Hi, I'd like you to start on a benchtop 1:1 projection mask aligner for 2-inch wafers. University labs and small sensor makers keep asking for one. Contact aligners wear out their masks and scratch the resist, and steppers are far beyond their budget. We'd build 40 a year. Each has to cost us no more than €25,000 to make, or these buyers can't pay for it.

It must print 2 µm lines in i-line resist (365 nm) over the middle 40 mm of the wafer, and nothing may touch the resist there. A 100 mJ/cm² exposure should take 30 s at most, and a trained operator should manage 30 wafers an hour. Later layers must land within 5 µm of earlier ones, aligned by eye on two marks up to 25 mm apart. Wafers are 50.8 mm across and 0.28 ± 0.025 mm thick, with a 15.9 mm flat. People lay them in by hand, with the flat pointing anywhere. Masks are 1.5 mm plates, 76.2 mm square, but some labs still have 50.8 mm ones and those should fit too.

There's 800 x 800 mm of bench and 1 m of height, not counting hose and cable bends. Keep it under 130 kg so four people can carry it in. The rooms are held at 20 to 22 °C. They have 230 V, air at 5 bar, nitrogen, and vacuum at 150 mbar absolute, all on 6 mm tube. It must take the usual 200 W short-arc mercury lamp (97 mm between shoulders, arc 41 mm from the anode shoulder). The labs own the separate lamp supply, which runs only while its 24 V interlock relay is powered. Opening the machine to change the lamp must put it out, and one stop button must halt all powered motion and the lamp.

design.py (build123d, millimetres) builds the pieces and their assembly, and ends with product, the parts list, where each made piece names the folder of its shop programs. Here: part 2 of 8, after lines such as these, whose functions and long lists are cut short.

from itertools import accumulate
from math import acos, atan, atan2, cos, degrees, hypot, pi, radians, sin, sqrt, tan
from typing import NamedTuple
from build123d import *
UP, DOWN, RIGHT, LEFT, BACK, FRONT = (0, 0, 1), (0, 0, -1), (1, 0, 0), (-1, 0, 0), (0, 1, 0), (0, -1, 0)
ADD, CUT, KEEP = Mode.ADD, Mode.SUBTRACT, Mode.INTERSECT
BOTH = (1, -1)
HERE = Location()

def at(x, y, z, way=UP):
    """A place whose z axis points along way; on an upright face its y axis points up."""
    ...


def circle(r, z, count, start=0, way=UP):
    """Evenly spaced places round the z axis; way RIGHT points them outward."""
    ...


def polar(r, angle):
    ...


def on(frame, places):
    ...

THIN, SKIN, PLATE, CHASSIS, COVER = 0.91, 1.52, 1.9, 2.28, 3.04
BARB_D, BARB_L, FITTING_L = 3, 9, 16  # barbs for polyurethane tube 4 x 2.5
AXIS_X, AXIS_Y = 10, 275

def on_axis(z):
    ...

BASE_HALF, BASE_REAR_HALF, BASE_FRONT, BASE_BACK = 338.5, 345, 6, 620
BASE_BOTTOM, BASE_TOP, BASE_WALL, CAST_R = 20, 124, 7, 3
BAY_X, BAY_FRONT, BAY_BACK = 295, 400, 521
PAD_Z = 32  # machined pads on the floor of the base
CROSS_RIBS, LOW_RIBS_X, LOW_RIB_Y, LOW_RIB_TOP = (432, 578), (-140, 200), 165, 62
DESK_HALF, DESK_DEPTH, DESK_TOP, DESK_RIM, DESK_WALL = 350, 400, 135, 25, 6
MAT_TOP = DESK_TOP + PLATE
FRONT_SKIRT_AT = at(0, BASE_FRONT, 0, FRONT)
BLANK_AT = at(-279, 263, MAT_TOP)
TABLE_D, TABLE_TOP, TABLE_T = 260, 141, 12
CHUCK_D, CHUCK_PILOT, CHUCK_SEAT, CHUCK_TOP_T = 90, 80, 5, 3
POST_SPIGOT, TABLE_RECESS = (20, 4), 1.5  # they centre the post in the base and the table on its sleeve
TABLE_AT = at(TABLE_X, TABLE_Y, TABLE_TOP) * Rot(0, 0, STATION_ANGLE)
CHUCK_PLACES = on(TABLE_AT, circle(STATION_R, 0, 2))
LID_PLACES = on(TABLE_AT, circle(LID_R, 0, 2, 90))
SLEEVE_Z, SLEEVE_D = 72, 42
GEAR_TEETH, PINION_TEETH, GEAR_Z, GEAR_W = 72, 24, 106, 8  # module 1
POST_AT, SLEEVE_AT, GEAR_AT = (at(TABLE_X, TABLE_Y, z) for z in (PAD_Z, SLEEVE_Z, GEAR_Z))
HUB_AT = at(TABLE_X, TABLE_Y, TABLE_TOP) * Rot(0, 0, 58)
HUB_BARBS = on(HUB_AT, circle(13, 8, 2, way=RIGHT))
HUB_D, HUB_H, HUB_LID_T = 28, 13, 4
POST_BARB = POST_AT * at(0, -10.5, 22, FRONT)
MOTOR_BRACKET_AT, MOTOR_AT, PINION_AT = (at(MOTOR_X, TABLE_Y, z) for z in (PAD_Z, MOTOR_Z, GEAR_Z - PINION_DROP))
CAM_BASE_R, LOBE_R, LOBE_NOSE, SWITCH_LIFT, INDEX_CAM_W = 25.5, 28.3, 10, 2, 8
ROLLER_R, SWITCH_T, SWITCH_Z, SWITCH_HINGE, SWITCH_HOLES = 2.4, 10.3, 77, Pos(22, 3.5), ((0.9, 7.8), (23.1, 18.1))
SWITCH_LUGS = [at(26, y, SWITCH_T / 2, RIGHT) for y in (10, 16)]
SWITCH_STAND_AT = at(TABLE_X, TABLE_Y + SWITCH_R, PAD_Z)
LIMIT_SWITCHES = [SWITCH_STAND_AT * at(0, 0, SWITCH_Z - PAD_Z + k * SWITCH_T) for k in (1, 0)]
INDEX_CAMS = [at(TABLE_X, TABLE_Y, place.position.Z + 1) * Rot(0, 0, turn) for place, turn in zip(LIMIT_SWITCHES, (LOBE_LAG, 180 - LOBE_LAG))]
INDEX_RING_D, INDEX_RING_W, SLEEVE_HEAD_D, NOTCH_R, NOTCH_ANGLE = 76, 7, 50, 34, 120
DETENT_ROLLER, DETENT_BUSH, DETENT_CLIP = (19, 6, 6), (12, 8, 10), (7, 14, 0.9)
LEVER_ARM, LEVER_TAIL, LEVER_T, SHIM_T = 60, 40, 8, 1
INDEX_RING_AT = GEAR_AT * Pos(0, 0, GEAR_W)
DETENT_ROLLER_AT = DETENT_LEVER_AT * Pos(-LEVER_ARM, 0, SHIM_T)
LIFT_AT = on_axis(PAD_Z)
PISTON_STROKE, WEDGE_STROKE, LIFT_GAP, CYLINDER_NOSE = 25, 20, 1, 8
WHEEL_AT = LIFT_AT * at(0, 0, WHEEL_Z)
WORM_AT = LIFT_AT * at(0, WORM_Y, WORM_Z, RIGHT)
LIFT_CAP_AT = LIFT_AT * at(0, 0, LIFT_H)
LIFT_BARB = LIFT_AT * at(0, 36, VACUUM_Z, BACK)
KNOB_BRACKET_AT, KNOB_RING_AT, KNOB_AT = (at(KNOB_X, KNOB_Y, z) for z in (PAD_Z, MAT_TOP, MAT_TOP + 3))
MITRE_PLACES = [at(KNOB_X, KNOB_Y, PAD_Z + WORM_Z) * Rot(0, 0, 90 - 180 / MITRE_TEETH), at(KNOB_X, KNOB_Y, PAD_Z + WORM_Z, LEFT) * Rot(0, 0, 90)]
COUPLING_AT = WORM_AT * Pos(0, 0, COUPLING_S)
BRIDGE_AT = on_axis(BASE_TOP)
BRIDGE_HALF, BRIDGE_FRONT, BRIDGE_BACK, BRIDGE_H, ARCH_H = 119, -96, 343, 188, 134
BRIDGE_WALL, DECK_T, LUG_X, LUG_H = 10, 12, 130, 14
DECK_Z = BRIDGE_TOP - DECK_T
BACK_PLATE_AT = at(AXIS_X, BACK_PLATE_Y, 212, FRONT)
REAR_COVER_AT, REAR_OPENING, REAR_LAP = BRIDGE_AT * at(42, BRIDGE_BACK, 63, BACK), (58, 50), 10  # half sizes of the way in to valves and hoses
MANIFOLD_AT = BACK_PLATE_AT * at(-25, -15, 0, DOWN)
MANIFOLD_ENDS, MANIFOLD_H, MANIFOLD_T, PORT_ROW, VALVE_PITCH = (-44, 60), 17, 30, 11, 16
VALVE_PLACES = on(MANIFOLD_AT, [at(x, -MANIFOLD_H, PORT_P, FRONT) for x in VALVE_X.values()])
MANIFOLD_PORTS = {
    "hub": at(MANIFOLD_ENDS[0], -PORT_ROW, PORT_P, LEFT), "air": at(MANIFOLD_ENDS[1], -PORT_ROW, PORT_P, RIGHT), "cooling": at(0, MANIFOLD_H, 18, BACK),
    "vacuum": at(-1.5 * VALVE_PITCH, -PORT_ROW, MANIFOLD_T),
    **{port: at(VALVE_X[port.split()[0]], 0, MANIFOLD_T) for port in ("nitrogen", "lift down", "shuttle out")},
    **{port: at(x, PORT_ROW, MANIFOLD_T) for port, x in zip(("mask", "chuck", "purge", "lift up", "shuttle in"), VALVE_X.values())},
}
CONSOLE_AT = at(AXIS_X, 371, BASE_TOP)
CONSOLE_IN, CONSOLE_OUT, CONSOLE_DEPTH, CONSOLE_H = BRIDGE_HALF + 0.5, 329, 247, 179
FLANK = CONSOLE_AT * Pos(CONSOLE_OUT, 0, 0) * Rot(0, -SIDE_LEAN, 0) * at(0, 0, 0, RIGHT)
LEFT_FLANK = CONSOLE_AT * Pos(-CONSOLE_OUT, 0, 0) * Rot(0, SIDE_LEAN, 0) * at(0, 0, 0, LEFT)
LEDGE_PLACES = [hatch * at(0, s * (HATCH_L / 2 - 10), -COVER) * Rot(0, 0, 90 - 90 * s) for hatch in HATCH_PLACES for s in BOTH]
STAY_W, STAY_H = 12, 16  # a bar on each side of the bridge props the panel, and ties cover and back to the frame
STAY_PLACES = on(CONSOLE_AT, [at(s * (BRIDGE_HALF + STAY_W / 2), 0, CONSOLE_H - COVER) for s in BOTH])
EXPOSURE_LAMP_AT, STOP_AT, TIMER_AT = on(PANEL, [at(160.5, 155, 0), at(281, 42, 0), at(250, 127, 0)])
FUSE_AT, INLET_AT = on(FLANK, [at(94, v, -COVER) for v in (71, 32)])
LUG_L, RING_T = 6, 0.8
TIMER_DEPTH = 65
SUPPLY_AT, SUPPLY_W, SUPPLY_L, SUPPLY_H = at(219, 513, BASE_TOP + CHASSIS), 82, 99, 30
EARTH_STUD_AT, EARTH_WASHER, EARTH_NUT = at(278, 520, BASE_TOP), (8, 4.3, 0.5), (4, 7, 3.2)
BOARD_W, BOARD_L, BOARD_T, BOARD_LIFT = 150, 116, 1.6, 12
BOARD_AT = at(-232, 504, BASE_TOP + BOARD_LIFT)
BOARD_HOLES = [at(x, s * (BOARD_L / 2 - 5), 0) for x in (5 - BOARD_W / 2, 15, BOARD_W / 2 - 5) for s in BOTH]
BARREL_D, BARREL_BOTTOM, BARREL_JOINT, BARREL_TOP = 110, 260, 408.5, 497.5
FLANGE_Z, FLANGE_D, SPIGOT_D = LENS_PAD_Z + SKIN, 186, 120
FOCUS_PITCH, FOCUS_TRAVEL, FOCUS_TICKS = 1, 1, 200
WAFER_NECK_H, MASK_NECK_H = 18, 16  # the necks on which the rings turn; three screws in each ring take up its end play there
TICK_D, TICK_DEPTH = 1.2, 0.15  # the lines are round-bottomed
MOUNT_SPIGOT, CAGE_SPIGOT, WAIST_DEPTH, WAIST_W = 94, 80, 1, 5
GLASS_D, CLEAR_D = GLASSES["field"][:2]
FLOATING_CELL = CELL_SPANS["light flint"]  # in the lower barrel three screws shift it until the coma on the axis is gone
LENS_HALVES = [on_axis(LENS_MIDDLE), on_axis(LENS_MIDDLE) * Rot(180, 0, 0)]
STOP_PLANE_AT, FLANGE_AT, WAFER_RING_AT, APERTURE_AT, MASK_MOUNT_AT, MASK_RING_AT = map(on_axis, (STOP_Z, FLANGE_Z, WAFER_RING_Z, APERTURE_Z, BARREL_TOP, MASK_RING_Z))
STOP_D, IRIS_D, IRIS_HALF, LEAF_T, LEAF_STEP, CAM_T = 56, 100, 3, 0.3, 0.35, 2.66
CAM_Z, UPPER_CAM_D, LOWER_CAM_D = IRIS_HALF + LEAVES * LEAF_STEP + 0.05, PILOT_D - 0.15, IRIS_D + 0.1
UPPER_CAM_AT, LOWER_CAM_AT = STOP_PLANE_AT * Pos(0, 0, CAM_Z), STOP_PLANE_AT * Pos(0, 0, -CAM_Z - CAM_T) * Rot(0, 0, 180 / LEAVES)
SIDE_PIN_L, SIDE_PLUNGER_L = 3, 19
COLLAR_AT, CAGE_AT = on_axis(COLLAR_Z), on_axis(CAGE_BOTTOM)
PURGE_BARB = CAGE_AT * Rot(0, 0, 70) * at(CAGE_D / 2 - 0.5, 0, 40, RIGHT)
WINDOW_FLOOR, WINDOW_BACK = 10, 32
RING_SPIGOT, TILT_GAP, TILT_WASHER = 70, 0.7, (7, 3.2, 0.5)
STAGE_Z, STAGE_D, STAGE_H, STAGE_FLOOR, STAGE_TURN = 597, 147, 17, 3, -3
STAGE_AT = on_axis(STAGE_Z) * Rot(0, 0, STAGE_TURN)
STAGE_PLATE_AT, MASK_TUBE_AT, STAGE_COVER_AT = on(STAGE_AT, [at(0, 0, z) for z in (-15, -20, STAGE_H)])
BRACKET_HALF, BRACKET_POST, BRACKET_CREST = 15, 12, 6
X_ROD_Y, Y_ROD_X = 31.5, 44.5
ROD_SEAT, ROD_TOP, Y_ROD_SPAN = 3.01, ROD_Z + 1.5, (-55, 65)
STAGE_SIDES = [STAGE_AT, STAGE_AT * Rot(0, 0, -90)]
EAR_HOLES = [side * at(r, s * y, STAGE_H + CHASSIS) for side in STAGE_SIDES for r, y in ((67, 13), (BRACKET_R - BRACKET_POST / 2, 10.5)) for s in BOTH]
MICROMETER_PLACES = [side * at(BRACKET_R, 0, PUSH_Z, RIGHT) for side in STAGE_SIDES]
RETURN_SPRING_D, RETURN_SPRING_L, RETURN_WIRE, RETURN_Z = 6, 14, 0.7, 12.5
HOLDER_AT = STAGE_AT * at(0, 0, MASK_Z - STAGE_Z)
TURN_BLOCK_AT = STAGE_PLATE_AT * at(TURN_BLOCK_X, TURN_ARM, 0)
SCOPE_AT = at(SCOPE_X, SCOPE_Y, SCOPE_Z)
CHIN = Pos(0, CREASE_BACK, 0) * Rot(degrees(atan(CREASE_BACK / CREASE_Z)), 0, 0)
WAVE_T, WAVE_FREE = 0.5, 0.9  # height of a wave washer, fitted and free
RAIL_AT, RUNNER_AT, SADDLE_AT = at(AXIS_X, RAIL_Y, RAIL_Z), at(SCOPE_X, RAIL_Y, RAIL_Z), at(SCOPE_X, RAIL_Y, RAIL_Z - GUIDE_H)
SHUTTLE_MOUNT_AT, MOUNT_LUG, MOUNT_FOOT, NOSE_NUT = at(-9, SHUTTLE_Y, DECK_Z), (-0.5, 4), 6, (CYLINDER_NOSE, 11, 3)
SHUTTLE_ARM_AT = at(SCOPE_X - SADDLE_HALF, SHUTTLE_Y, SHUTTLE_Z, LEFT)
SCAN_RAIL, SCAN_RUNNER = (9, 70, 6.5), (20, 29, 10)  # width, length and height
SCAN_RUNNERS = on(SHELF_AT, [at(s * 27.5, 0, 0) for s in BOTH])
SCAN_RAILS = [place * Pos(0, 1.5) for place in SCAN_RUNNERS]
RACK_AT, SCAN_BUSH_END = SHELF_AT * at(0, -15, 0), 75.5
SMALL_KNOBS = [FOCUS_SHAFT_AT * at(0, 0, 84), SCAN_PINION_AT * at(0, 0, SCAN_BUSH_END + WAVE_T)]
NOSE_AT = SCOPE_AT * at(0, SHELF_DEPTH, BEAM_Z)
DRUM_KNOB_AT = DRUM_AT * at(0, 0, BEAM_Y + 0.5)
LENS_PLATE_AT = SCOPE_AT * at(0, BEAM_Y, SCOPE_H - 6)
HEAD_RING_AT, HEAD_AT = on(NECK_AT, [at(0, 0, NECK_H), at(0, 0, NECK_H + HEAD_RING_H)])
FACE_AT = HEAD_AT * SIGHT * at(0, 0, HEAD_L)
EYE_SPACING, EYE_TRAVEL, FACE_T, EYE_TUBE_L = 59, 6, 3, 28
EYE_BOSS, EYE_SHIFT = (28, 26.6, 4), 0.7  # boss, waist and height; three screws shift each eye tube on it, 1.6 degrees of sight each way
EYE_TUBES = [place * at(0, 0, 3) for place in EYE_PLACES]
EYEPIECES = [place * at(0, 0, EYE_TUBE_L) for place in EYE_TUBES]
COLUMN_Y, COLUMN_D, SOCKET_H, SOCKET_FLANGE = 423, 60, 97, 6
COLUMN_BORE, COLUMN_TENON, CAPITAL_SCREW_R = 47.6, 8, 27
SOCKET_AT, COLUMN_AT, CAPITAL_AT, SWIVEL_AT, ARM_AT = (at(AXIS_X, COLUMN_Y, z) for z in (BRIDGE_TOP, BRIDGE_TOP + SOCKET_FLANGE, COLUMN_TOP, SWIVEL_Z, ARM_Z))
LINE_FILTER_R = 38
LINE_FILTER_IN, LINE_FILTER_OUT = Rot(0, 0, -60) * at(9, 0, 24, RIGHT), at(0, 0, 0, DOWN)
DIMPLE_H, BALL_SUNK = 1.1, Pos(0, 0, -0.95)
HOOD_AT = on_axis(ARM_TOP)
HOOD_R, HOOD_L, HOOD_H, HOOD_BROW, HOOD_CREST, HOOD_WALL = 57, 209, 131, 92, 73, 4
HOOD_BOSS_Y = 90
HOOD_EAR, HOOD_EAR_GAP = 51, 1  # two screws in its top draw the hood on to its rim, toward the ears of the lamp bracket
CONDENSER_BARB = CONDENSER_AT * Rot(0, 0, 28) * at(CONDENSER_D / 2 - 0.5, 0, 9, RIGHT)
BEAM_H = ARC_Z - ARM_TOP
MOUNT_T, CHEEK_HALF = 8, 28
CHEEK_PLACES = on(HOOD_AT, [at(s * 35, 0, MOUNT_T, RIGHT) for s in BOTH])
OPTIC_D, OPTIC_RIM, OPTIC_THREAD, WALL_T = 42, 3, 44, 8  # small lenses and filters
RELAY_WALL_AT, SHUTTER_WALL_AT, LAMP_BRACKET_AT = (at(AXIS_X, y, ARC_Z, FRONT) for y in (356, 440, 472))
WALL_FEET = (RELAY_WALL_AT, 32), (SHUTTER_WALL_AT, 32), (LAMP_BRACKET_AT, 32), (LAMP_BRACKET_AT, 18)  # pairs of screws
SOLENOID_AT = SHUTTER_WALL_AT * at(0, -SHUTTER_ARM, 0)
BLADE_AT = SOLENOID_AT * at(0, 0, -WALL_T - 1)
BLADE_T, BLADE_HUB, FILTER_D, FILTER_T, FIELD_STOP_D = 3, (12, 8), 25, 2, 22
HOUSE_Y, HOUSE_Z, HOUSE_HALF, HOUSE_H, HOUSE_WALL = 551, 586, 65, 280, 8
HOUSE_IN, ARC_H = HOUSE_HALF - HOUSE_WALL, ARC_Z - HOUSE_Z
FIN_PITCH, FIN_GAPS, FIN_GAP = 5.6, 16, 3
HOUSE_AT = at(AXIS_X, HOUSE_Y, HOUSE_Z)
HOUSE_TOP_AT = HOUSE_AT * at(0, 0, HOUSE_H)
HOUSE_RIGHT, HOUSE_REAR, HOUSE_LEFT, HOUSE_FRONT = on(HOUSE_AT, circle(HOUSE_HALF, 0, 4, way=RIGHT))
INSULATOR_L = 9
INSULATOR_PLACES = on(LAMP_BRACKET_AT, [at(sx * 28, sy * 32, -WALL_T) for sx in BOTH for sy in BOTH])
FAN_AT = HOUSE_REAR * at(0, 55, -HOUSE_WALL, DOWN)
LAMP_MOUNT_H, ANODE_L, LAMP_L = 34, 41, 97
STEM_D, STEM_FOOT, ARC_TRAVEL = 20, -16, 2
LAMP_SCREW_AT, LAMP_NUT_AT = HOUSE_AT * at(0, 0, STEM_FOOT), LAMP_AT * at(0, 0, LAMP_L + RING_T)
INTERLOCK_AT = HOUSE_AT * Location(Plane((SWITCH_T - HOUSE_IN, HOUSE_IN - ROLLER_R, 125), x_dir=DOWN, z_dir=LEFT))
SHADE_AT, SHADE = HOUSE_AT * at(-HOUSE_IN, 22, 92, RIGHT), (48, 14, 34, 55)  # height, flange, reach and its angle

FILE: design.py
MOUNT_SWITCH_AT, MOUNT_SWITCH_LUGS = HOUSE_AT * at(-18, -33, 0), [at(s * 3, 0, HOUSE_WALL + 16) for s in BOTH]  # opens when the lamp mount is drawn
THERMOSTAT_AT, THERMOSTAT_LUGS = HOUSE_AT * at(-HOUSE_IN, 22, 168, RIGHT), [at(s * 4, -6, 9, FRONT) for s in BOTH]
SHIELD_AT, SHIELD = HOUSE_AT * at(0, HOUSE_IN, 87, FRONT), (60, 31, 14)  # width, reach and flange
PHOTOCELL_AT = HOUSE_RIGHT * at(-4, ARC_H, -1)
HOOD_SOCKET_AT, SOCKET_L, PHOTOCELL_L, GLAND_L = at(AXIS_X + HOOD_R, 464, 707, RIGHT), 17, 9, 22
LAMP_GLANDS = on(HOUSE_AT, [at(x, y, 0, DOWN) for x, y in ((35, 47), (48, 32), (-46, 42))])
BARB_PLACES = [*HUB_BARBS, POST_BARB, LIFT_BARB, PURGE_BARB, CONDENSER_BARB, *on(MANIFOLD_AT, MANIFOLD_PORTS.values())]

# Mounts for cable ties
FLOOR_Z, QUARTER = BASE_BOTTOM + BASE_WALL, Rot(0, 0, 90)
TIE_MOUNTS = {
    "table drive": at(140, 308, PAD_Z) * QUARTER, "base floor": at(62, 372, FLOOR_Z), "low rib": at(160, 372, FLOOR_Z), "base way": at(-60, 372, FLOOR_Z) * QUARTER,
    "lift up": at(-117, 335, FLOOR_Z) * QUARTER, "lift down": at(-86, 335, FLOOR_Z) * QUARTER, "hub vacuum": at(36, 215, PAD_Z) * QUARTER,
    "rear left": BRIDGE_AT * at(-62, BRIDGE_BACK - 8, 124, FRONT), "rear right": BRIDGE_AT * at(72, BRIDGE_BACK - 8, 124, FRONT),
    "valve plug": BRIDGE_AT * at(-BRIDGE_HALF, 194, 64, LEFT) * Rot(0, 0, -45), "column plug": BRIDGE_AT * at(-BRIDGE_HALF, 260, 60, LEFT) * Rot(0, 0, 60),
    "valves": BRIDGE_AT * at(BRIDGE_WALL - BRIDGE_HALF, 180, 125, RIGHT),
    "panel": BRIDGE_AT * at(BRIDGE_HALF, 235, 135, RIGHT), "toggles": BRIDGE_AT * at(BRIDGE_HALF, 180, 62, RIGHT) * QUARTER,
    "deck": at(-45, 490, DECK_Z, DOWN), "behind lens": at(15, 366, DECK_Z, DOWN), "beside lens": at(92, 275, DECK_Z, DOWN) * QUARTER,
    "side wall": BRIDGE_AT * at(BRIDGE_HALF - BRIDGE_WALL, 0, 152, LEFT), "arch": BRIDGE_AT * at(BRIDGE_HALF - BRIDGE_WALL, 34, 161, LEFT),
    "timer back": TIMER_AT * at(0, 15, -TIMER_DEPTH, DOWN), "chassis": at(228, 420, BASE_TOP + CHASSIS) * Rot(0, 0, 180),
    "shutter wall": SHUTTER_WALL_AT * at(-31, -38, 0) * QUARTER, "lamp mount": HOUSE_AT * at(-8, -28, -LAMP_MOUNT_H, DOWN),
    "hood": HOOD_AT * at(HOOD_R - HOOD_WALL, 145, 25, LEFT),
}

# Screws: coarse pitch, clearance hole, cap head, pan head across and high
THREADS = {2: (0.4, 2.4, 3.8, 4, 1.6), 2.5: (0.45, 2.9, 4.5, 5, 2.1), 3: (0.5, 3.4, 5.5, 5.6, 2.4), 4: (0.7, 4.5, 7, 8, 3.1),
           5: (0.8, 5.5, 8.5, 9.5, 3.7), 6: (1, 6.6, 10, 12, 4.6), 8: (1.25, 9, 13, 16, 6)}
DOGS = {3: (4, 1.8, 2), 6: (8, 3.1, 4.5)}  # small head across and high, dog point
DOG_SINKS = {3: 4.3, 6: 11}  # counterbores for the heads
LAMP_NECK = -2, -2 - 2 * ARC_TRAVEL - DOGS[6][2]  # from the tip of the lamp screw
CAP, PAN, FLAT, GRUB, DOG = "ISO4762", "ISO7045", "ISO10642", "ISO4026", "DIN 922"


class Screws(NamedTuple):
    """Like screws of one joint; grip is what they pass through before their thread, and point the length of a dog."""
    standard: str
    d: float
    length: float
    grip: float
    places: list
    point: float = 0


SCREWS = {
    "Skirt screw": Screws(PAN, 3, 6, SKIN, on(FRONT_SKIRT_AT, [at(s * x, z, SKIN) for s in BOTH for x, z in ((322, 100), (260, 28))])),
    "Side skirt screw": Screws(FLAT, 2, 6, SKIN, [at(s * (BASE_HALF + SKIN), y, 116, way) for s, way in zip(BOTH, (RIGHT, LEFT)) for y in (90, 330)]),
    "Desk screw": Screws(PAN, 3, 16, DESK_HALF - BASE_HALF, [at(s * DESK_HALF, y, 116, way) for s, way in zip(BOTH, (RIGHT, LEFT)) for y in (46, 368)]),
    "Top plate screw": Screws(FLAT, 2, 6, PLATE, [at(s * 318, y, MAT_TOP) for s in BOTH for y in (29, 339)]),
    "Blanking screw": Screws(PAN, 3, 8, 2 * PLATE, on(BLANK_AT, [at(x, 58, PLATE) for x in (0, 32)])),
    "Lift screw": Screws(CAP, 5, 16, 8, on(LIFT_AT, [at(x, y, 8) for x in (-30, 16) for y in (-34, 44)])),
    "Lift cap screw": Screws(FLAT, 3, 8, 3, on(LIFT_CAP_AT, [at(s * 24, y, 3) for s in BOTH for y in (-20, 12)])),
    "Wheel key": Screws(DOG, 3, 6, 0, [WHEEL_AT * at(-12.5, 0, 9, LEFT)], 2),
    "Worm set screw": Screws(GRUB, 3, 3, 0, [WORM_AT * at(0, 5.5, 14, BACK)]),
    "Coupling set screw": Screws(GRUB, 3, 6, 0, on(COUPLING_AT, [at(0, 8.5, s * 10, BACK) for s in BOTH])),
    "Knob bracket screw": Screws(CAP, 5, 16, 8, on(KNOB_BRACKET_AT, [at(-43, s * 12, 8) for s in BOTH])),
    "Mitre set screw": Screws(GRUB, 3, 5, 0, [place * at(7.5, 0, 16, RIGHT) for place in MITRE_PLACES]),
    "Knob ring screw": Screws(FLAT, 3, 8, 2.5 + PLATE, on(KNOB_RING_AT, circle(15, 2.5, 2, 90))),
    "Knob set screw": Screws(GRUB, 4, 20, 0, [KNOB_AT * Rot(MITRE_PLACES[0].orientation) * at(22.5, 0, 12, RIGHT)]),
    "Post screw": Screws(CAP, 5, 16, 8, on(POST_AT, circle(21, 8, 3, 60))),
    "Gear dog": Screws(DOG, 3, 7, 0, on(GEAR_AT, circle(25.5, -4, 2, 90, RIGHT)), 3),
    "Motor screw": Screws(FLAT, 3, 10, 5, on(MOTOR_AT, circle(15.5, 5, 4, 45))),
    "Pinion set screw": Screws(GRUB, 3, 5, 0, [PINION_AT * at(7.5, 0, GEAR_W + 4, RIGHT)]),
    "Motor bracket screw": Screws(CAP, 5, 16, 8, on(MOTOR_BRACKET_AT, [at(42, s * 12, 8) for s in BOTH])),
    "Table screw": Screws(CAP, 3, 12, TABLE_T - TABLE_RECESS - 5, on(TABLE_AT, circle(20, -5, 4, 45))),
    "Cam set screw": Screws(GRUB, 3, 4, 0, [place * at(0, -SLEEVE_D / 2 - 4, INDEX_CAM_W / 2, FRONT) for place in INDEX_CAMS]),
    "Index ring screw": Screws(GRUB, 4, 12, 0, on(INDEX_RING_AT, circle(SLEEVE_HEAD_D / 2 + 12, INDEX_RING_W / 2, 2, way=RIGHT))),
    "Roller screw": Screws(CAP, 6, 14, DETENT_ROLLER[2] + SHIM_T, [DETENT_ROLLER_AT * Pos(0, 0, DETENT_ROLLER[2])]),
    "Switch stand screw": Screws(CAP, 4, 16, 8, on(SWITCH_STAND_AT, [at(x, 13, 8) for x in (-11, 35)])),
    "Limit switch screw": Screws(CAP, 3, 30, 2 * SWITCH_T, on(LIMIT_SWITCHES[0], [at(*hole, SWITCH_T) for hole in SWITCH_HOLES])),
    "Lid screw": Screws(PAN, 2, 6, PLATE, [spot for place in LID_PLACES for spot in on(place, circle(39.5, 0, 2, 90))]),
    "Hub lid screw": Screws(CAP, 2.5, 5, 1.5, on(HUB_AT, circle(7, HUB_H + 1.5, 2, 90))),
    "Chuck screw": Screws(PAN, 2.5, 8, CHUCK_TOP_T, [spot for place in CHUCK_PLACES for spot in on(place, circle(32.5, 0, 3, -30))]),
    "Bridge screw": Screws(CAP, 8, 30, LUG_H, [at(AXIS_X + s * LUG_X, y, BASE_TOP + LUG_H) for s in BOTH for y in CROSS_RIBS]),
    "Back plate screw": Screws(PAN, 3, 8, COVER, on(BACK_PLATE_AT, [at(s * 87, y, COVER) for s in BOTH for y in (-73, 45)])),
    "Rear cover screw": Screws(PAN, 3, 6, SKIN, on(REAR_COVER_AT, [at(sx * 45, sy * (REAR_OPENING[1] + REAR_LAP / 2), SKIN) for sx in BOTH for sy in BOTH])),
    "Manifold screw": Screws(FLAT, 3, 10, COVER, on(MANIFOLD_AT, [at(s * 1.5 * VALVE_PITCH, 0, -COVER, DOWN) for s in BOTH])),
    "Valve screw": Screws(CAP, 2, 16, 12, [place * at(s * 2.5, s * 11.5, 12) for place in VALVE_PLACES for s in BOTH]),
    "Chassis screw": Screws(CAP, 4, 10, CHASSIS, [at(AXIS_X + s * x, y, BASE_TOP + CHASSIS) for s in BOTH for x in (175, 255) for y in CROSS_RIBS]),
    "Cover screw": Screws(PAN, 3, 8, COVER, [flank * at(s * u, 14, 0) for s, flank in zip(BOTH, (FLANK, LEFT_FLANK)) for u in (26, 230)]),
    "Console back screw": Screws(PAN, 3, 8, CHASSIS, on(CONSOLE_AT, [at(s * x, CONSOLE_DEPTH, 16, BACK) for s in BOTH for x in (140, 220, 300)])),
    "Stay screw": Screws(CAP, 4, 20, STAY_W, [stay * at(s * STAY_W / 2, y, -STAY_H / 2, side) for stay, s, side in zip(STAY_PLACES, BOTH, (RIGHT, LEFT)) for y in (90, 190)]),
    "Stay top screw": Screws(FLAT, 3, 10, COVER, [stay * at(0, 215, COVER) for stay in STAY_PLACES]),
    "Stay back screw": Screws(PAN, 3, 8, CHASSIS, [stay * at(0, CONSOLE_DEPTH, -STAY_H / 2, BACK) for stay in STAY_PLACES]),
    "Timer screw": Screws(CAP, 3, 8, CHASSIS, on(TIMER_AT, circle(45, -CHASSIS, 2, 45, DOWN))),
    "Inlet screw": Screws(FLAT, 3, 8, 3, on(INLET_AT, circle(20, 3, 2))),
    "Hatch screw": Screws(FLAT, 3, 8, COVER, [place * at(0, 0, COVER) for place in LEDGE_PLACES[::2]]),
    "Supply screw": Screws(PAN, 3, 6, CHASSIS, on(SUPPLY_AT, circle(27.5, -CHASSIS, 2, 90, DOWN))),
    "Board screw": Screws(PAN, 3, 6, BOARD_T, [BOARD_AT * place * at(0, 0, BOARD_T) for place in BOARD_HOLES]),
    "Earth stud": Screws(PAN, 4, 20, CHASSIS, [EARTH_STUD_AT * at(0, 0, 0, DOWN)]),
    "Earth screw": Screws(PAN, 4, 10, RING_T, [at(x, y, BASE_TOP + RING_T) for x, y in zip((161, -60), CROSS_RIBS)]),
    "Flange screw": Screws(CAP, 6, 25, FLANGE_Z - DECK_Z, on(on_axis(DECK_Z), circle(73, 0, 3, 90, DOWN))),
    "Cage set screw": Screws(GRUB, 4, 5, 0, on(COLLAR_AT, circle(CAGE_SPIGOT / 2 - WAIST_DEPTH + 5, -19, 3, -45, RIGHT))),
    "Tilt screw": Screws(CAP, 3, 16, WINDOW_FLOOR + TILT_GAP, on(CAGE_AT, [at(*polar(39, angle), WINDOW_FLOOR) for angle in (30, 150, 270)])),
    "Wafer ring screw": Screws(DOG, 3, 10, 0, on(WAFER_RING_AT, circle(78.3, 12.5, 3, 30, RIGHT)), 2),
    "Barrel key": Screws(DOG, 6, 20, 0, [FLANGE_AT * at(-73, 0, 16, LEFT)], 3),
    "Centring screw": Screws(GRUB, 3, 5, 0, on(LENS_HALVES[1], circle(GLASS_D / 2 + 5, sum(FLOATING_CELL) / 2, 3, way=RIGHT))),
    "Iris pin": Screws(DOG, 3, 13, 0, [STOP_PLANE_AT * at(0, 60.2, 0, BACK)], 3),
    "Iris cam screw": Screws(GRUB, 2.5, 3, 0, on(UPPER_CAM_AT, circle(UPPER_CAM_D / 2 + 3, CAM_T / 2, 3, way=RIGHT))),
    "Aperture index screw": Screws(GRUB, 3, 6, 0, on(on_axis(BARREL_JOINT), circle(BARREL_D / 2 + 6, 3.5, 3, -30, RIGHT))),
    "Mount set screw": Screws(GRUB, 4, 8, 0, on(MASK_MOUNT_AT, circle(MOUNT_SPIGOT / 2 - WAIST_DEPTH + 8, 17, 4, 75, RIGHT)[:2])),
    "Mask ring screw": Screws(DOG, 3, 8, 0, on(MASK_RING_AT, circle(60.3, 11.5, 3, 5, RIGHT)), 2),
    "Drag screw": Screws(GRUB, 3, 12, 0, on(WAFER_RING_AT, circle(66, WAFER_NECK_H + 12.02, 3, 30)) + on(MASK_RING_AT, circle(51, MASK_NECK_H + 12.02, 3, 5))),
    "Mask tube key": Screws(DOG, 6, 20, 0, [MASK_MOUNT_AT * at(-57.5, 0, 32.5, LEFT)], 3),
    "Stage plate screw": Screws(FLAT, 3, 10, 5, on(STAGE_PLATE_AT, circle(41, 0, 3, 20))),
    "Turn block screw": Screws(FLAT, 3, 8, 5, on(TURN_BLOCK_AT, [at(s * 4, -2, -5, DOWN) for s in BOTH])),
    "Stage screw": Screws(FLAT, 2.5, 8, STAGE_FLOOR, on(STAGE_AT, circle(32, STAGE_FLOOR, 3, 30))),
    "Rod screw": Screws(GRUB, 2, 8, 0, on(STAGE_AT, [at(sx * x, sy * y, ROD_TOP + 8) for x, y in ((40.2, X_ROD_Y), (Y_ROD_X, 51)) for sx in BOTH for sy in BOTH])),
    "Bracket screw": Screws(FLAT, 3, 8, STAGE_FLOOR, [side * at(r, s * 4, STAGE_FLOOR) for side in STAGE_SIDES for r in (58, 68) for s in BOTH]),
    "Stem set screw": Screws(GRUB, 4, 10, 0, [place * at(0, -16, -BRACKET_POST / 2, FRONT) for place in MICROMETER_PLACES]),
    "Stage cover screw": Screws(FLAT, 2, 6, CHASSIS, on(STAGE_COVER_AT, circle(70, CHASSIS, 4, 58)) + EAR_HOLES),
    "Holder screw": Screws(FLAT, 2.5, 12, 6, on(HOLDER_AT, circle(28.5, -1, 4, 45))),
    "Rail screw": Screws(CAP, 4, 16, 9.5, on(RAIL_AT, [at(x, 0, -9.5, DOWN) for x in (-90, -30, 30, 90)])),
    "Saddle screw": Screws(CAP, 4, 10, 6, on(SADDLE_AT, [at(sx * 13, sy * 13, -6, DOWN) for sx in BOTH for sy in BOTH])),
    "Shuttle mount screw": Screws(CAP, 4, 12, MOUNT_FOOT, on(SHUTTLE_MOUNT_AT, [at(x, 9.5, -MOUNT_FOOT, DOWN) for x in (-17, -33)])),
    "Shuttle arm screw": Screws(CAP, 3, 12, 6, on(SHUTTLE_ARM_AT, [at(x, -48, 6) for x in (1, 12)])),
    "Scan rail screw": Screws(CAP, 3, 8, 3, [rail * at(0, y, 3) for rail in SCAN_RAILS for y in (-20, 0, 20)]),
    "Rack screw": Screws(FLAT, 2, 6, 3, on(RACK_AT, [at(0, y, 3) for y in (30, 37)])),
    "Scan runner screw": Screws(CAP, 3, 10, 7, [runner * at(sx * 7.5, sy * 5, SCAN_RUNNER[2] + 7) for runner in SCAN_RUNNERS for sx in BOTH for sy in BOTH]),
    "Scan stop screw": Screws(DOG, 3, 15, 0, [RACK_AT * at(-16.5, 0, 13.5, LEFT)], 3),
    "Nose screw": Screws(CAP, 3, 12, 6, on(NOSE_AT, [at(s * 22, 6, 8, BACK) for s in BOTH])),
    "Small knob screw": Screws(GRUB, 3, 4, 0, [place * at(0, -6.5, 4, FRONT) for place in (*SMALL_KNOBS, DRUM_KNOB_AT)]),
    "Lens plate screw": Screws(FLAT, 3, 10, 6, on(LENS_PLATE_AT, [at(s * 35, y, 6) for s in BOTH for y in (-14, 12)])),
    "Neck screw": Screws(CAP, 4, 20, 11, on(LENS_PLATE_AT, [at(s * 21, 0, -5, DOWN) for s in BOTH])),
    "Front cover screw": Screws(PAN, 2, 6, SKIN, on(SCOPE_AT, [place for s in BOTH for place in (at(s * 72.5, 0, 111, FRONT), at(s * 72.5, 0, 28, FRONT), CHIN * at(s * 72.5, 0, 4, FRONT))])),
    "Head ring screw": Screws(CAP, 3, 10, 4, on(HEAD_RING_AT, circle(17.5, 4, 2, 0))),
    "Face screw": Screws(FLAT, 2, 8, FACE_T, on(FACE_AT, [at(sx * 11.6, sy * 15.8, FACE_T) for sx in BOTH for sy in BOTH])),
    "Eyepiece screw": Screws(GRUB, 3, 4, 0, [place * at(15.6, 0, -5, RIGHT) for place in EYEPIECES]),
    "Collimating screw": Screws(GRUB, 2, 6, 0, [spot for place in EYE_TUBES for spot in on(place, circle(EYE_BOSS[1] / 2 + 6, EYE_BOSS[2] / 2, 3, way=RIGHT))]),
    "Socket screw": Screws(FLAT, 4, 16, SOCKET_FLANGE, on(SOCKET_AT, circle(40.5, SOCKET_FLANGE, 4, 30))),
    "Column set screw": Screws(GRUB, 6, 6, 0, on(SOCKET_AT, [at(0, COLUMN_D / 2 + 6, z, BACK) for z in (30, 80)])),
    "Capital screw": Screws(CAP, 3, 16, 10, on(CAPITAL_AT, circle(CAPITAL_SCREW_R, COLUMN_TENON + 10, 4, 45))),
    "Arm screw": Screws(CAP, 4, 12, 5.5, on(ARM_AT, circle(45.5, 5.5, 4, -10))),
    "Mirror mount screw": Screws(CAP, 4, 16, 8, on(HOOD_AT, [at(s * 30, 65, 8) for s in BOTH])),
    "Cheek screw": Screws(FLAT, 3, 16, MOUNT_T, [place * at(s * 7, -MOUNT_T, 0, FRONT) for place in CHEEK_PLACES for s in BOTH]),
    "Wall screw": Screws(CAP, 4, 16, 5.5, [wall * at(s * x, -BEAM_H - 5.5, -WALL_T / 2, FRONT) for wall, x in WALL_FEET for s in BOTH]),
    "Solenoid screw": Screws(FLAT, 3, 12, WALL_T, on(SOLENOID_AT, circle(12, -WALL_T, 2, way=DOWN))),
    "Blade set screw": Screws(GRUB, 3, 4, 0, [BLADE_AT * at(0, -BLADE_HUB[0] / 2, -5.3, FRONT)]),
    "Hood screw": Screws(CAP, 3, 12, 6, on(HOOD_AT, [at(s * 51.5, HOOD_BOSS_Y, -6, DOWN) for s in BOTH])),
    "Hood top screw": Screws(PAN, 2.5, 12, HOOD_WALL + HOOD_EAR_GAP, on(LAMP_BRACKET_AT, [at(s * (HOOD_EAR - 3), HOOD_H - BEAM_H, -WALL_T / 2 - 1, BACK) for s in BOTH])),
    "House screw": Screws(CAP, 4, 25, WALL_T + INSULATOR_L, [place * at(0, 0, WALL_T) for place in INSULATOR_PLACES]),
    "Panel screw": Screws(CAP, 2.5, 10, 5, [panel * at(s * 61, z, -3) for panel, rows in ((HOUSE_FRONT, (12, 63, 194, 267)), (HOUSE_REAR, (12, 267))) for s in BOTH for z in rows]),
    "End plate screw": Screws(CAP, 3, 10, 4.5, [panel * at(s * 18, z, -3.5) for panel, z in ((HOUSE_LEFT, 4), (HOUSE_FRONT, 4), (HOUSE_LEFT, HOUSE_H - 4)) for s in BOTH]),
    "Chimney screw": Screws(CAP, 3, 8, 3, on(HOUSE_TOP_AT, circle(53, 3, 2, 90))),
    "Fan screw": Screws(CAP, 3, 20, 15, on(FAN_AT, [at(sx * 25, sy * 25, 15) for sx in BOTH for sy in BOTH])),
    "Photocell screw": Screws(PAN, 2, 8, 4, on(PHOTOCELL_AT, circle(8, 4, 2, 90))),
    "Stem key": Screws(DOG, 6, 20, 0, [HOUSE_AT * at(-28, 0, -8, LEFT)], 3),
    "Lamp stop screw": Screws(DOG, 6, 20, 0, [LAMP_SCREW_AT * at(-28.2, 0, sum(LAMP_NECK) / 2, LEFT)], 4),
    "Interlock screw": Screws(CAP, 3, 16, SWITCH_T, on(INTERLOCK_AT, [at(*hole, 0, DOWN) for hole in SWITCH_HOLES])),
    "Thermostat screw": Screws(PAN, 3, 5, RING_T, on(THERMOSTAT_AT, circle(12, RING_T, 2))),
    "Shield screw": Screws(PAN, 3, 5, THIN, on(SHIELD_AT, [at(s * 4 * FIN_PITCH, 9, THIN) for s in BOTH]) + on(SHADE_AT, [at(-8, y, THIN) for y in (10, 38)])),
    "House earth screw": Screws(PAN, 4, 8, RING_T, on(HOUSE_AT, [at(-s * 42, 0, HOUSE_WALL + RING_T) for s in BOTH])),
    "Lamp mount screw": Screws(CAP, 4, 30, 23, on(HOUSE_AT, circle(36, -23, 3, 90, DOWN))),
}
# Clinch nuts inside the right and the left chassis
CLINCH_HOLE = 4.2
RIGHT_CLINCHES, LEFT_CLINCHES = ([place * at(0, 0, -SCREWS[name].grip - CHASSIS, DOWN) for name in ("Cover screw", "Console back screw", "Inlet screw")
                                  for place in SCREWS[name].places if s * place.position.X > 0] for s in BOTH)


# ---------------------------------------------------------------- features, used inside BuildPart

def seen(frame, places):
    """Places of the machine, as the piece that stands at frame sees them."""
    return on(frame.inverse(), places if isinstance(places, list) else [places])


def outline(points, plane=Plane.XY):
    """A closed sketch through (u, v) or (u, v, corner radius)."""
    with BuildSketch(plane, mode=Mode.PRIVATE) as sketch:
        with BuildLine():
            Polyline(*[point[:2] for point in points], close=True)
        make_face()
        for u, v, radius in (point for point in points if len(point) == 3):
            fillet(sketch.vertices().sort_by_distance((u, v, 0))[0], radius)
    return sketch.sketch


def belted(*circles):
    """A sketch drawn taut round circles (u, v, radius), which follow each other anticlockwise."""
    corners = []
    for a, b in zip(circles, circles[1:] + circles[:1]):
        du, dv = b[0] - a[0], b[1] - a[1]
        outward = atan2(dv, du) - acos((a[2] - b[2]) / hypot(du, dv))
        corners += [(u + r * cos(outward), v + r * sin(outward)) for u, v, r in (a, b)]
    with BuildSketch(mode=Mode.PRIVATE) as sketch:
        with BuildLine():
            for start, end, following in zip(corners[::2], corners[1::2], corners[2::2] + corners[:1]):
                side = Line(start, end)
                TangentArc(end, following, tangent=side % 1)
        make_face()
    return sketch.sketch


def prism(plane, points, start, end, mode=ADD):
    extrude(outline(points, plane.offset(start)), end - start, dir=plane.z_dir, mode=mode)

def block(x0, x1, y0, y1, z0, z1, r=0, mode=ADD, place=HERE):
    corners = [(x0, y0), (x1, y0), (x1, y1), (x0, y1)]
    prism(Plane(place), [(*corner, r) if r else corner for corner in corners], z0, z1, mode)


def pocket(x0, x1, y0, y1, z0, z1, r=0, place=HERE):
    block(x0, x1, y0, y1, z0, z1, r, CUT, place)


def rod(d, z0, z1, places=(HERE,), mode=ADD):
    with Locations(*[place * Pos(0, 0, (z0 + z1) / 2) for place in places]):
        Cylinder(d / 2, abs(z1 - z0), mode=mode)


def bore(d, z0, z1, places=(HERE,)):
    rod(d, z0, z1, places, CUT)


def drilled(d, end, mouth, place):
    """A hole that goes down from its mouth, and ends in the point of the drill."""
    turned((0, end - 0.3 * d), (d, end), (d, mouth), (0, mouth), mode=CUT, place=place)


def turned(*profile, mode=ADD, place=HERE):
    """Revolves a closed profile of (diameter, z) or (diameter, z, corner radius) about the place's z axis."""
    section = outline([(d / 2, *rest) for d, *rest in profile], Plane(place * Plane.XZ.location))
    revolve(section, place.z_axis, mode=mode)


def steps(start, *rows, hole=0, mode=ADD):
    """A stepped round body from z = start; each row is (diameter, z at which it ends)."""
    ends = [start, *(z for _, z in rows)]
    turned((hole, start), *[(d, z) for (d, _), *span in zip(rows, ends, ends[1:]) for z in span], (hole, ends[-1]), mode=mode)


def hexagon(flats, z0, z1, mode=ADD):
    r = flats / sqrt(3)
    prism(Plane.XY, [polar(r, 60 * k) for k in range(6)], z0, z1, mode)


def slot(width, travel, z0, z1, places):
    """Round-ended slots along each place's y axis."""
    with BuildSketch(*[Plane(place).offset(z0) for place in places], mode=Mode.PRIVATE) as sketch:
        SlotCenterToCenter(travel, width, rotation=90)
    for face in sketch.sketch.faces():
        extrude(face, z1 - z0, mode=CUT)


def sector(d0, d1, z0, z1, start, angle):
    """Cuts a piece of a ring."""
    section = outline([(d0 / 2, z0), (d1 / 2, z0), (d1 / 2, z1), (d0 / 2, z1)], Plane.XZ.rotated((0, 0, start)))
    revolve(section, Axis.Z, angle, mode=CUT)


def arc_slot(r, width, z0, z1, start, angle):
    """Cuts a round-ended slot along an arc about the z axis."""
    with BuildSketch(Plane.XY.offset(z0), mode=Mode.PRIVATE) as sketch:
        SlotArc(Edge.make_circle(r, start_angle=start, end_angle=start + angle), width)
    extrude(sketch.sketch, z1 - z0, dir=UP, mode=CUT)


def relief(d, pitch, z0, z1):
    """The groove in which an outside thread runs out."""
    steps(z0, (d + 0.01, z1), hole=d - 1.5 * pitch, mode=CUT)


def undercut(d, z0, z1):
    """The groove in which an inside thread runs out."""
    bore(d + 0.3, z0, z1)


def lead_in(d, z, size, way):
    """Chamfers the end of a shank at z; way is 1 if that end points up, -1 if down."""
    turned((d - 2 * size, z), (d + 0.02, z), (d + 0.02, z - way * (size + 0.01)), mode=CUT)


def dimples(places):
    """Seats of 120 degrees for the ball of a plunger."""
    for place in places:
        turned((0, 0), (2 * DIMPLE_H * tan(radians(60)), 0), (0, DIMPLE_H), mode=CUT, place=place)


def cast_rooms(plan, floor, top):
    """Cuts the faces of a plan as rooms of a casting, with rounded corners and floors."""
    for face in plan.faces():
        rounded = Face(face.outer_wire().offset_2d(-CAST_R - 2).offset_2d(CAST_R + 2))
        room = Solid.extrude(Pos(0, 0, floor) * rounded, (0, 0, top - floor))
        add(room.fillet(CAST_R, room.edges().group_by(Axis.Z)[0 if top > floor else -1]), mode=CUT)


def drafted(place, draft=1):
    """Cuts off what lies above a place, on a casting whose mould parts at x = 0."""
    for s in BOTH:
        split(bisect_by=Plane(place.position, z_dir=place.z_axis.direction + (s * tan(radians(draft)), 0, 0)), keep=Keep.BOTTOM)


def lugs(places, width=2.8):
    """Flat terminals of a bought unit."""
    for place in places:
        block(-width / 2, width / 2, -0.4, 0.4, 0, LUG_L, place=place)


def folded(plane, path, t, start, end):
    """Sheet whose outside follows path, turning left at each bend; the inside radius is one thickness."""
    points = [Vector(*point) for point in path]
    normals = [Vector(0, 0, 1).cross(b - a).normalized() for a, b in zip(points, points[1:])]
    inner = [p + (m + n) * (t / (1 + m.dot(n))) for p, m, n in zip(points, [normals[0], *normals], [*normals, normals[-1]])]

    def side(line, radius):
        return [(p.X, p.Y, radius) if 0 < k < len(line) - 1 else (p.X, p.Y) for k, p in enumerate(line)]

    prism(plane, side(points, 2 * t) + side(inner, t)[::-1], start, end)


def tick_place(d, angle):
    """The axis of an engraved line on a ring; angle 0 faces the operator."""
    return Rot(0, 0, angle) * Pos(0, TICK_DEPTH - (d + TICK_D) / 2)


def ticks(d, z, lines):
    """A scale whose lines begin at the edge z."""
    for length in {length for _, length in lines}:
        bore(TICK_D, z, z + length, [tick_place(d, angle) for angle, own in lines if own == length])


def keyway(name, frame, travel):
    """The slot in which the dog of a screw runs."""
    screws = SCREWS[name]
    slot(DOGS[screws.d][2] + 0.04, travel, -screws.length - 0.4, 0, seen(frame, screws.places))


def waist(name, frame, d):
    """The groove in a spigot on which set screws bear."""
    z = seen(frame, SCREWS[name].places)[0].position.Z
    steps(z - WAIST_W / 2, (d + 1, z + WAIST_W / 2), hole=d - 2 * WAIST_DEPTH, mode=CUT)


def plunger_hole(frame, place):
    bore(8, -1, SIDE_PLUNGER_L, seen(frame, place))
    bore(DOG_SINKS[6], SIDE_PLUNGER_L, 35, seen(frame, place))


def plunger_flat(frame, place):
    slot(6, 2 * FOCUS_TRAVEL, 0, 5, seen(frame, place))


def spring_seat(place):
    """An open pocket for a return spring."""
    (x, y, z), turn = place.position, Rot(0, 0, -place.z_axis.direction.get_signed_angle(Vector(RIGHT), Vector(UP)))
    pocket(0, RETURN_SPRING_L, -3.8, 3.8, -RETURN_SPRING_D / 2 - 0.1, STAGE_H, 1.3, Pos(x, y, z) * turn)


def gear_outline(module, teeth, backlash, start=0):
    """Involute teeth of 20 degrees; the first one points along the angle start."""
    pitch_r = module * teeth / 2
    base_r, root_r, tip_r = pitch_r * cos(radians(20)), pitch_r - 1.25 * module, pitch_r + module
    radii = (max(base_r, root_r), pitch_r, tip_r)

    def roll(r):
        return tan(acos(base_r / r)) - acos(base_r / r)

    halves = [degrees((pi * module / 2 - backlash) / (2 * pitch_r) + roll(pitch_r) - roll(r)) for r in radii]
    edges = []
    for k in range(teeth):
        middle, following = start + 360 * k / teeth, start + 360 * (k + 1) / teeth
        rising, falling = ([polar(r, middle - s * half) for r, half in zip(radii, halves)] for s in BOTH)
        floor = [polar(root_r, middle + halves[0]), polar(root_r, following - halves[0])]
        gap = [falling[0], *floor, polar(base_r, following - halves[0])] if base_r > root_r else floor
        edges += [Edge.make_three_point_arc(*rising), Edge.make_line(rising[-1], falling[-1]), Edge.make_three_point_arc(*falling[::-1])]
        edges += [Edge.make_line(a, b) for a, b in zip(gap, gap[1:])]
    return Face(Wire(edges))


def lens(d, clear, rim, below, above):
    """A lens whose rim stands on z = 0; below and above are the bulges of its faces inside the flat lands."""
    def surface(z, sag):
        if not sag:
            return [Edge.make_line((0, 0, z), (d / 2, 0, z))]
        r = (clear ** 2 / 4 + sag ** 2) / (2 * sag)
        halfway = z + sag - r * (1 - sqrt(1 - (clear / 4 / r) ** 2))
        return [Edge.make_three_point_arc((0, 0, z + sag), (clear / 4, 0, halfway), (clear / 2, 0, z)), Edge.make_line((clear / 2, 0, z), (d / 2, 0, z))]

    edges = [*surface(0, -below), Edge.make_line((d / 2, 0, 0), (d / 2, 0, rim)), *surface(rim, above)[::-1], Edge.make_line((0, 0, rim + above), (0, 0, -below))]
    revolve(Face(Wire(edges)), Axis.Z)


def clear(name, frame, sunk=0):
    """Clearance holes for a set of screws, countersunk or counterbored for their heads."""
    screws = SCREWS[name]
    places, (_, hole, head, *_) = seen(frame, screws.places), THREADS[screws.d]
    bore(hole, -screws.grip - 0.2, 0.2, places)
    if sunk:
        bore(head + 0.6, 0, sunk + 0.2, places)
    if screws.standard == FLAT:
        for place in places:
            turned((0, 0.2), (2.24 * screws.d, 0.2), (2.24 * screws.d, 0), (0, -1.12 * screws.d), mode=CUT, place=place)


def tap(name, frame, beyond=None):
    """Tapped holes for a set of screws, three pitches deeper than their tips; a dog screw has its head sunk."""
    screws = SCREWS[name]
    beyond = 3 * THREADS[screws.d][0] if beyond is None else beyond
    bore(screws.d, -screws.length - beyond, 12 if screws.standard == GRUB else 0.2 - screws.grip, seen(frame, screws.places))
    if screws.standard == DOG:
        bore(DOG_SINKS[screws.d], 0, 25, seen(frame, screws.places))


def barb_port(frame, places, depth, drill=2.5):
    """Spot face, M5 thread and drilling for a barb."""
    for d, z0, z1 in ((9, 0, 3), (5, -6.5, 0), (drill, -depth, 0)):
        bore(d, z0, z1, seen(frame, places))


def optic_seat(opening):
    """The seat for a 42 mm lens or filter and its threaded ring, sunk from z = 0."""
    steps(0, (OPTIC_THREAD, -OPTIC_RIM), (OPTIC_D + 0.1, -2 * OPTIC_RIM), (opening, -50), mode=CUT)
    undercut(OPTIC_THREAD, -OPTIC_RIM - 1, -OPTIC_RIM)


def spanner_slots(d, z):
    pocket(-d / 2 - 1, d / 2 + 1, -1.2, 1.2, z - 1, z)


# ---------------------------------------------------------------- standard parts

def make_screw(standard, d, length):
    _, _, cap_d, pan_d, pan_h = THREADS[d]
    tip = min(0.12 * d, 0.6)
    head = {CAP: [(d, 0), (cap_d, 0), (cap_d, 0.9 * d), (0.9 * cap_d, d), (0, d)],
            PAN: [(d, 0), (pan_d, 0), (pan_d, 0.45 * pan_h), (0.6 * pan_d, pan_h), (0, pan_h)],
            FLAT: [(d, -0.62 * d), (2.24 * d, 0), (0, 0)],
            GRUB: [(d, 0), (0, 0)]}[standard]
    top = head[-1][1]
    with BuildPart() as piece:
        turned((0, -length), (d - 2 * tip, -length), (d, tip - length), *head)
        if standard == PAN:
            for turn in (0, 90):
                pocket(-0.45 * d, 0.45 * d, -0.1 * d, 0.1 * d, 0.4 * top, top, place=Rot(0, 0, turn))
        else:
            hexagon({CAP: 0.8, FLAT: 0.63, GRUB: 0.5}[standard] * d, top - 0.5 * d, top, CUT)
    return piece.part


def make_dog_screw(d, length, point):
    head, height, dog = DOGS[d]
    with BuildPart() as piece:
        steps(-length, (dog, point - length), (d, 0), (head, height))
        pocket(-head, head, -0.1 * d, 0.1 * d, height / 2, height)
    return piece.part


def fitted(name):
    """The copies of a set of screws."""
    screws = SCREWS[name]
    return copies(make_dog_screw(screws.d, screws.length, screws.point) if screws.standard == DOG else make_screw(*screws[:3]), screws.places)


def copies(piece, places, shift=HERE):
    return [place * shift * piece for place in places]


def make_dowel(d, length):
    with BuildPart() as piece:
        rod(d, 0, length)
        chamfer(piece.edges().filter_by(GeomType.CIRCLE), d / 10)
    return piece.part


def make_anchor_pin(length, neck):
    """DIN 1469 grooved pin of 3 mm, with a neck for the loop of a spring."""
    with BuildPart() as piece:
        add(make_dowel(3, length))
        steps(neck - 0.5, (3.1, neck + 0.5), hole=2, mode=CUT)
    return piece.part


def make_wave_washer(outside, inside, strip, waves):
    """At its free height, about the middle of the gap that squeezes it."""
    rise, middle = (WAVE_FREE - strip) / 2, (WAVE_T - strip) / 2
    angles = [60 * k / waves for k in range(6 * waves)]
    with BuildPart() as piece:
        with BuildLine(mode=Mode.PRIVATE):
            rims = [Spline([(*polar(d / 2, angle), middle + rise * cos(radians(waves * angle))) for angle in angles], periodic=True) for d in (inside, outside)]
        add(Solid.extrude(Face.make_surface_from_curves(*rims), (0, 0, strip)))
    return piece.part


def make_ring(outside, inside, height):
    """Bearing rings, bushes and washers."""
    with BuildPart() as piece:
        steps(0, (outside, height), hole=inside)
    return piece.part


def make_race(bearing, inner):
    """One ring of a rolling bearing, with its half of the rolling elements."""
    outside, inside, width = bearing
    middle = (outside + inside) / 2
    return make_ring(middle - 0.2, inside, width) if inner else make_ring(outside, middle + 0.2, width)


def make_spring(d, length, wire):
    """The room that a coil takes, as fitted."""
    with BuildPart() as piece:
        steps(0, (d, length), hole=d - 2 * wire)
    return piece.part


def make_o_ring(inside, cord):
    with BuildPart() as piece:
        Torus((inside + cord) / 2, cord / 2)
    return piece.part


def make_nut(d, flats, height):
    with BuildPart() as piece:
        hexagon(flats, 0, height)
        corner = 1.16 * flats
        turned((d, 0), (flats, 0), (corner, 0.45), (corner, height - 0.45), (flats, height), (d, height), mode=KEEP)
    return piece.part


def make_clinch_nut():
    with BuildPart() as piece:
        steps(-0.9, (CLINCH_HOLE, 0), (6.3, 1.5), hole=3)
    return piece.part


def make_e_clip(groove, outside, thick):
    with BuildPart() as piece:
        steps(0, (outside, thick), hole=groove)
        pocket(0, outside, -0.42 * groove, 0.42 * groove, 0, thick)
    return piece.part


def make_tie_mount():
    """Self-adhesive base for a cable tie; the cable runs along its x axis."""
    with BuildPart() as piece:
        block(-9.5, 9.5, -9.5, 9.5, 0, 1.5, 2)
        block(-4, 4, -3, 3, 1.5, 4.5, 1)
        pocket(-2, 2, -3, 3, 1.5, 3.2)
    return piece.part


def make_limit_switch():
    """Miniature basic switch, 28 x 16 x 10.3; the origin is the centre of its roller when that is pressed."""
    with BuildPart() as piece:
        block(-2, 26, 5, 21, 0, SWITCH_T, 2.5)
        for z in (0, SWITCH_T - 2.5):
            block(-2.5, 2.5, -2, 2, z, z + 2.5, 1, place=SWITCH_HINGE)
        bore(1.55, 0, SWITCH_T, [SWITCH_HINGE])
        bore(3.1, 0, SWITCH_T, [at(*hole, 0) for hole in SWITCH_HOLES])
        lugs(SWITCH_LUGS)
    return piece.part


def make_switch_lever():
    x, y, _ = -SWITCH_HINGE.position
    with BuildPart() as piece:
        rod(1.5, 0, SWITCH_T)
        prism(Plane.XY, [(0, -0.3), (0, 0.3), (x, y + 2), (x, y + 1.4)], 2.6, SWITCH_T - 2.6)
        rod(2 * ROLLER_R, 2.6, SWITCH_T - 2.6, [at(x, y, 0)])
    return piece.part


def make_reed_switch():
    """Senses the piston's magnet; its clip snaps onto the barrel of the cylinder."""
    with BuildPart() as piece:
        rod(13, -2.5, 2.5)
        block(-2.5, 2.5, 5, 10.5, -7.5, 7.5, 0.5)
        bore(11, -8, 8)
        pocket(-5.1, 5.1, -7, 0, -8, 8)
    return piece.part


def make_side_plunger():
    """The origin is the tip of its pin, which stands half pressed in."""
    with BuildPart() as piece:
        steps(0, (3.5, SIDE_PIN_L), (8, SIDE_PLUNGER_L))
        hexagon(4, SIDE_PLUNGER_L - 3, SIDE_PLUNGER_L, CUT)
    return piece.part


def make_optic(d, rim, below=0, above=0):
    with BuildPart() as piece:
        lens(d, d - 4, rim, below, above)
    return piece.part


def make_barb():
    """M5 barb fitting for 4 mm tube."""
    with BuildPart() as piece:
        steps(-4, (5, 0), (BARB_D, BARB_L))
        hexagon(7, 0, 3)
        bore(1.8, -4, BARB_L)
    return piece.part


def make_bulkhead_barb():
    with BuildPart() as piece:
        add(make_barb())
        steps(-BARB_L, (BARB_D, -4), hole=1.8)
    return piece.part


def make_port_plug():
    with BuildPart() as piece:
        rod(5, -4, 0)
        hexagon(7, 0, 3)
    return piece.part


def make_push_in_fitting():
    """M10 x 1 bulkhead: push-in for 6 mm tube outside, barb for 4 mm tube inside."""
    with BuildPart() as piece:
        steps(-FITTING_L, (BARB_D, -BASE_WALL), (10, 0), (11.5, 14), (10, FITTING_L))
        hexagon(12, 0, 6)
        bore(2, -FITTING_L, FITTING_L)
    return piece.part


def make_line_filter():
    """In-line filter with push-in ends, on a saddle that sticks to the column."""
    with BuildPart() as piece:
        steps(0, (9, 2), (7, 3), (10, 19), (8, 27.5))
        rod(6.5, -9, 0, [LINE_FILTER_IN])
        block(-10, 0, -4.5, 4.5, 4, 18)
        bore(COLUMN_D, 0, 30, [at(-LINE_FILTER_R, 0, 0)])
        bore(2.5, 0, 25.5)
        bore(2.4, -9, 0, [LINE_FILTER_IN])
    return piece.part


def cylinder_ports(stroke):
    """The tips of the straight barb on the rear cap and of the elbow on the nose."""
    return [at(-14, 0, -stroke - 40, LEFT), at(0, -9.5, -17, DOWN)]


def make_cylinder_case(stroke):
    """Air cylinder of 10 mm bore with an M8 x 1 nose; the rod leaves along z."""
    with BuildPart() as piece:
        steps(-stroke - 46, (12, -stroke - 34), (11, -12), (12, 0), (CYLINDER_NOSE, 8))
        rod(7, 0, 12.5, [at(0, 0, -6, FRONT)])
        rod(BARB_D, -10, 0, cylinder_ports(stroke))
        steps(-stroke - 26, (10, -20), (4.05, 8), mode=CUT)
    return piece.part


def make_cylinder_rod(out, withdrawn):
    with BuildPart() as piece:
        steps(-26 - withdrawn, (9.95, -20 - withdrawn), (4, out))
    return piece.part


# ---------------------------------------------------------------- base, desk and skirts

def base_plan(inset, r):
    half = [(BASE_HALF - inset, BASE_FRONT + inset), (BASE_HALF - inset, BAY_FRONT - inset), (BAY_X - inset, BAY_FRONT - inset),
            (BAY_X - inset, BAY_BACK + inset), (BASE_REAR_HALF - inset, BAY_BACK + inset), (BASE_REAR_HALF - inset, BASE_BACK - inset)]
    return [(x, y, r) for x, y in half] + [(-x, y, r) for x, y in reversed(half)]
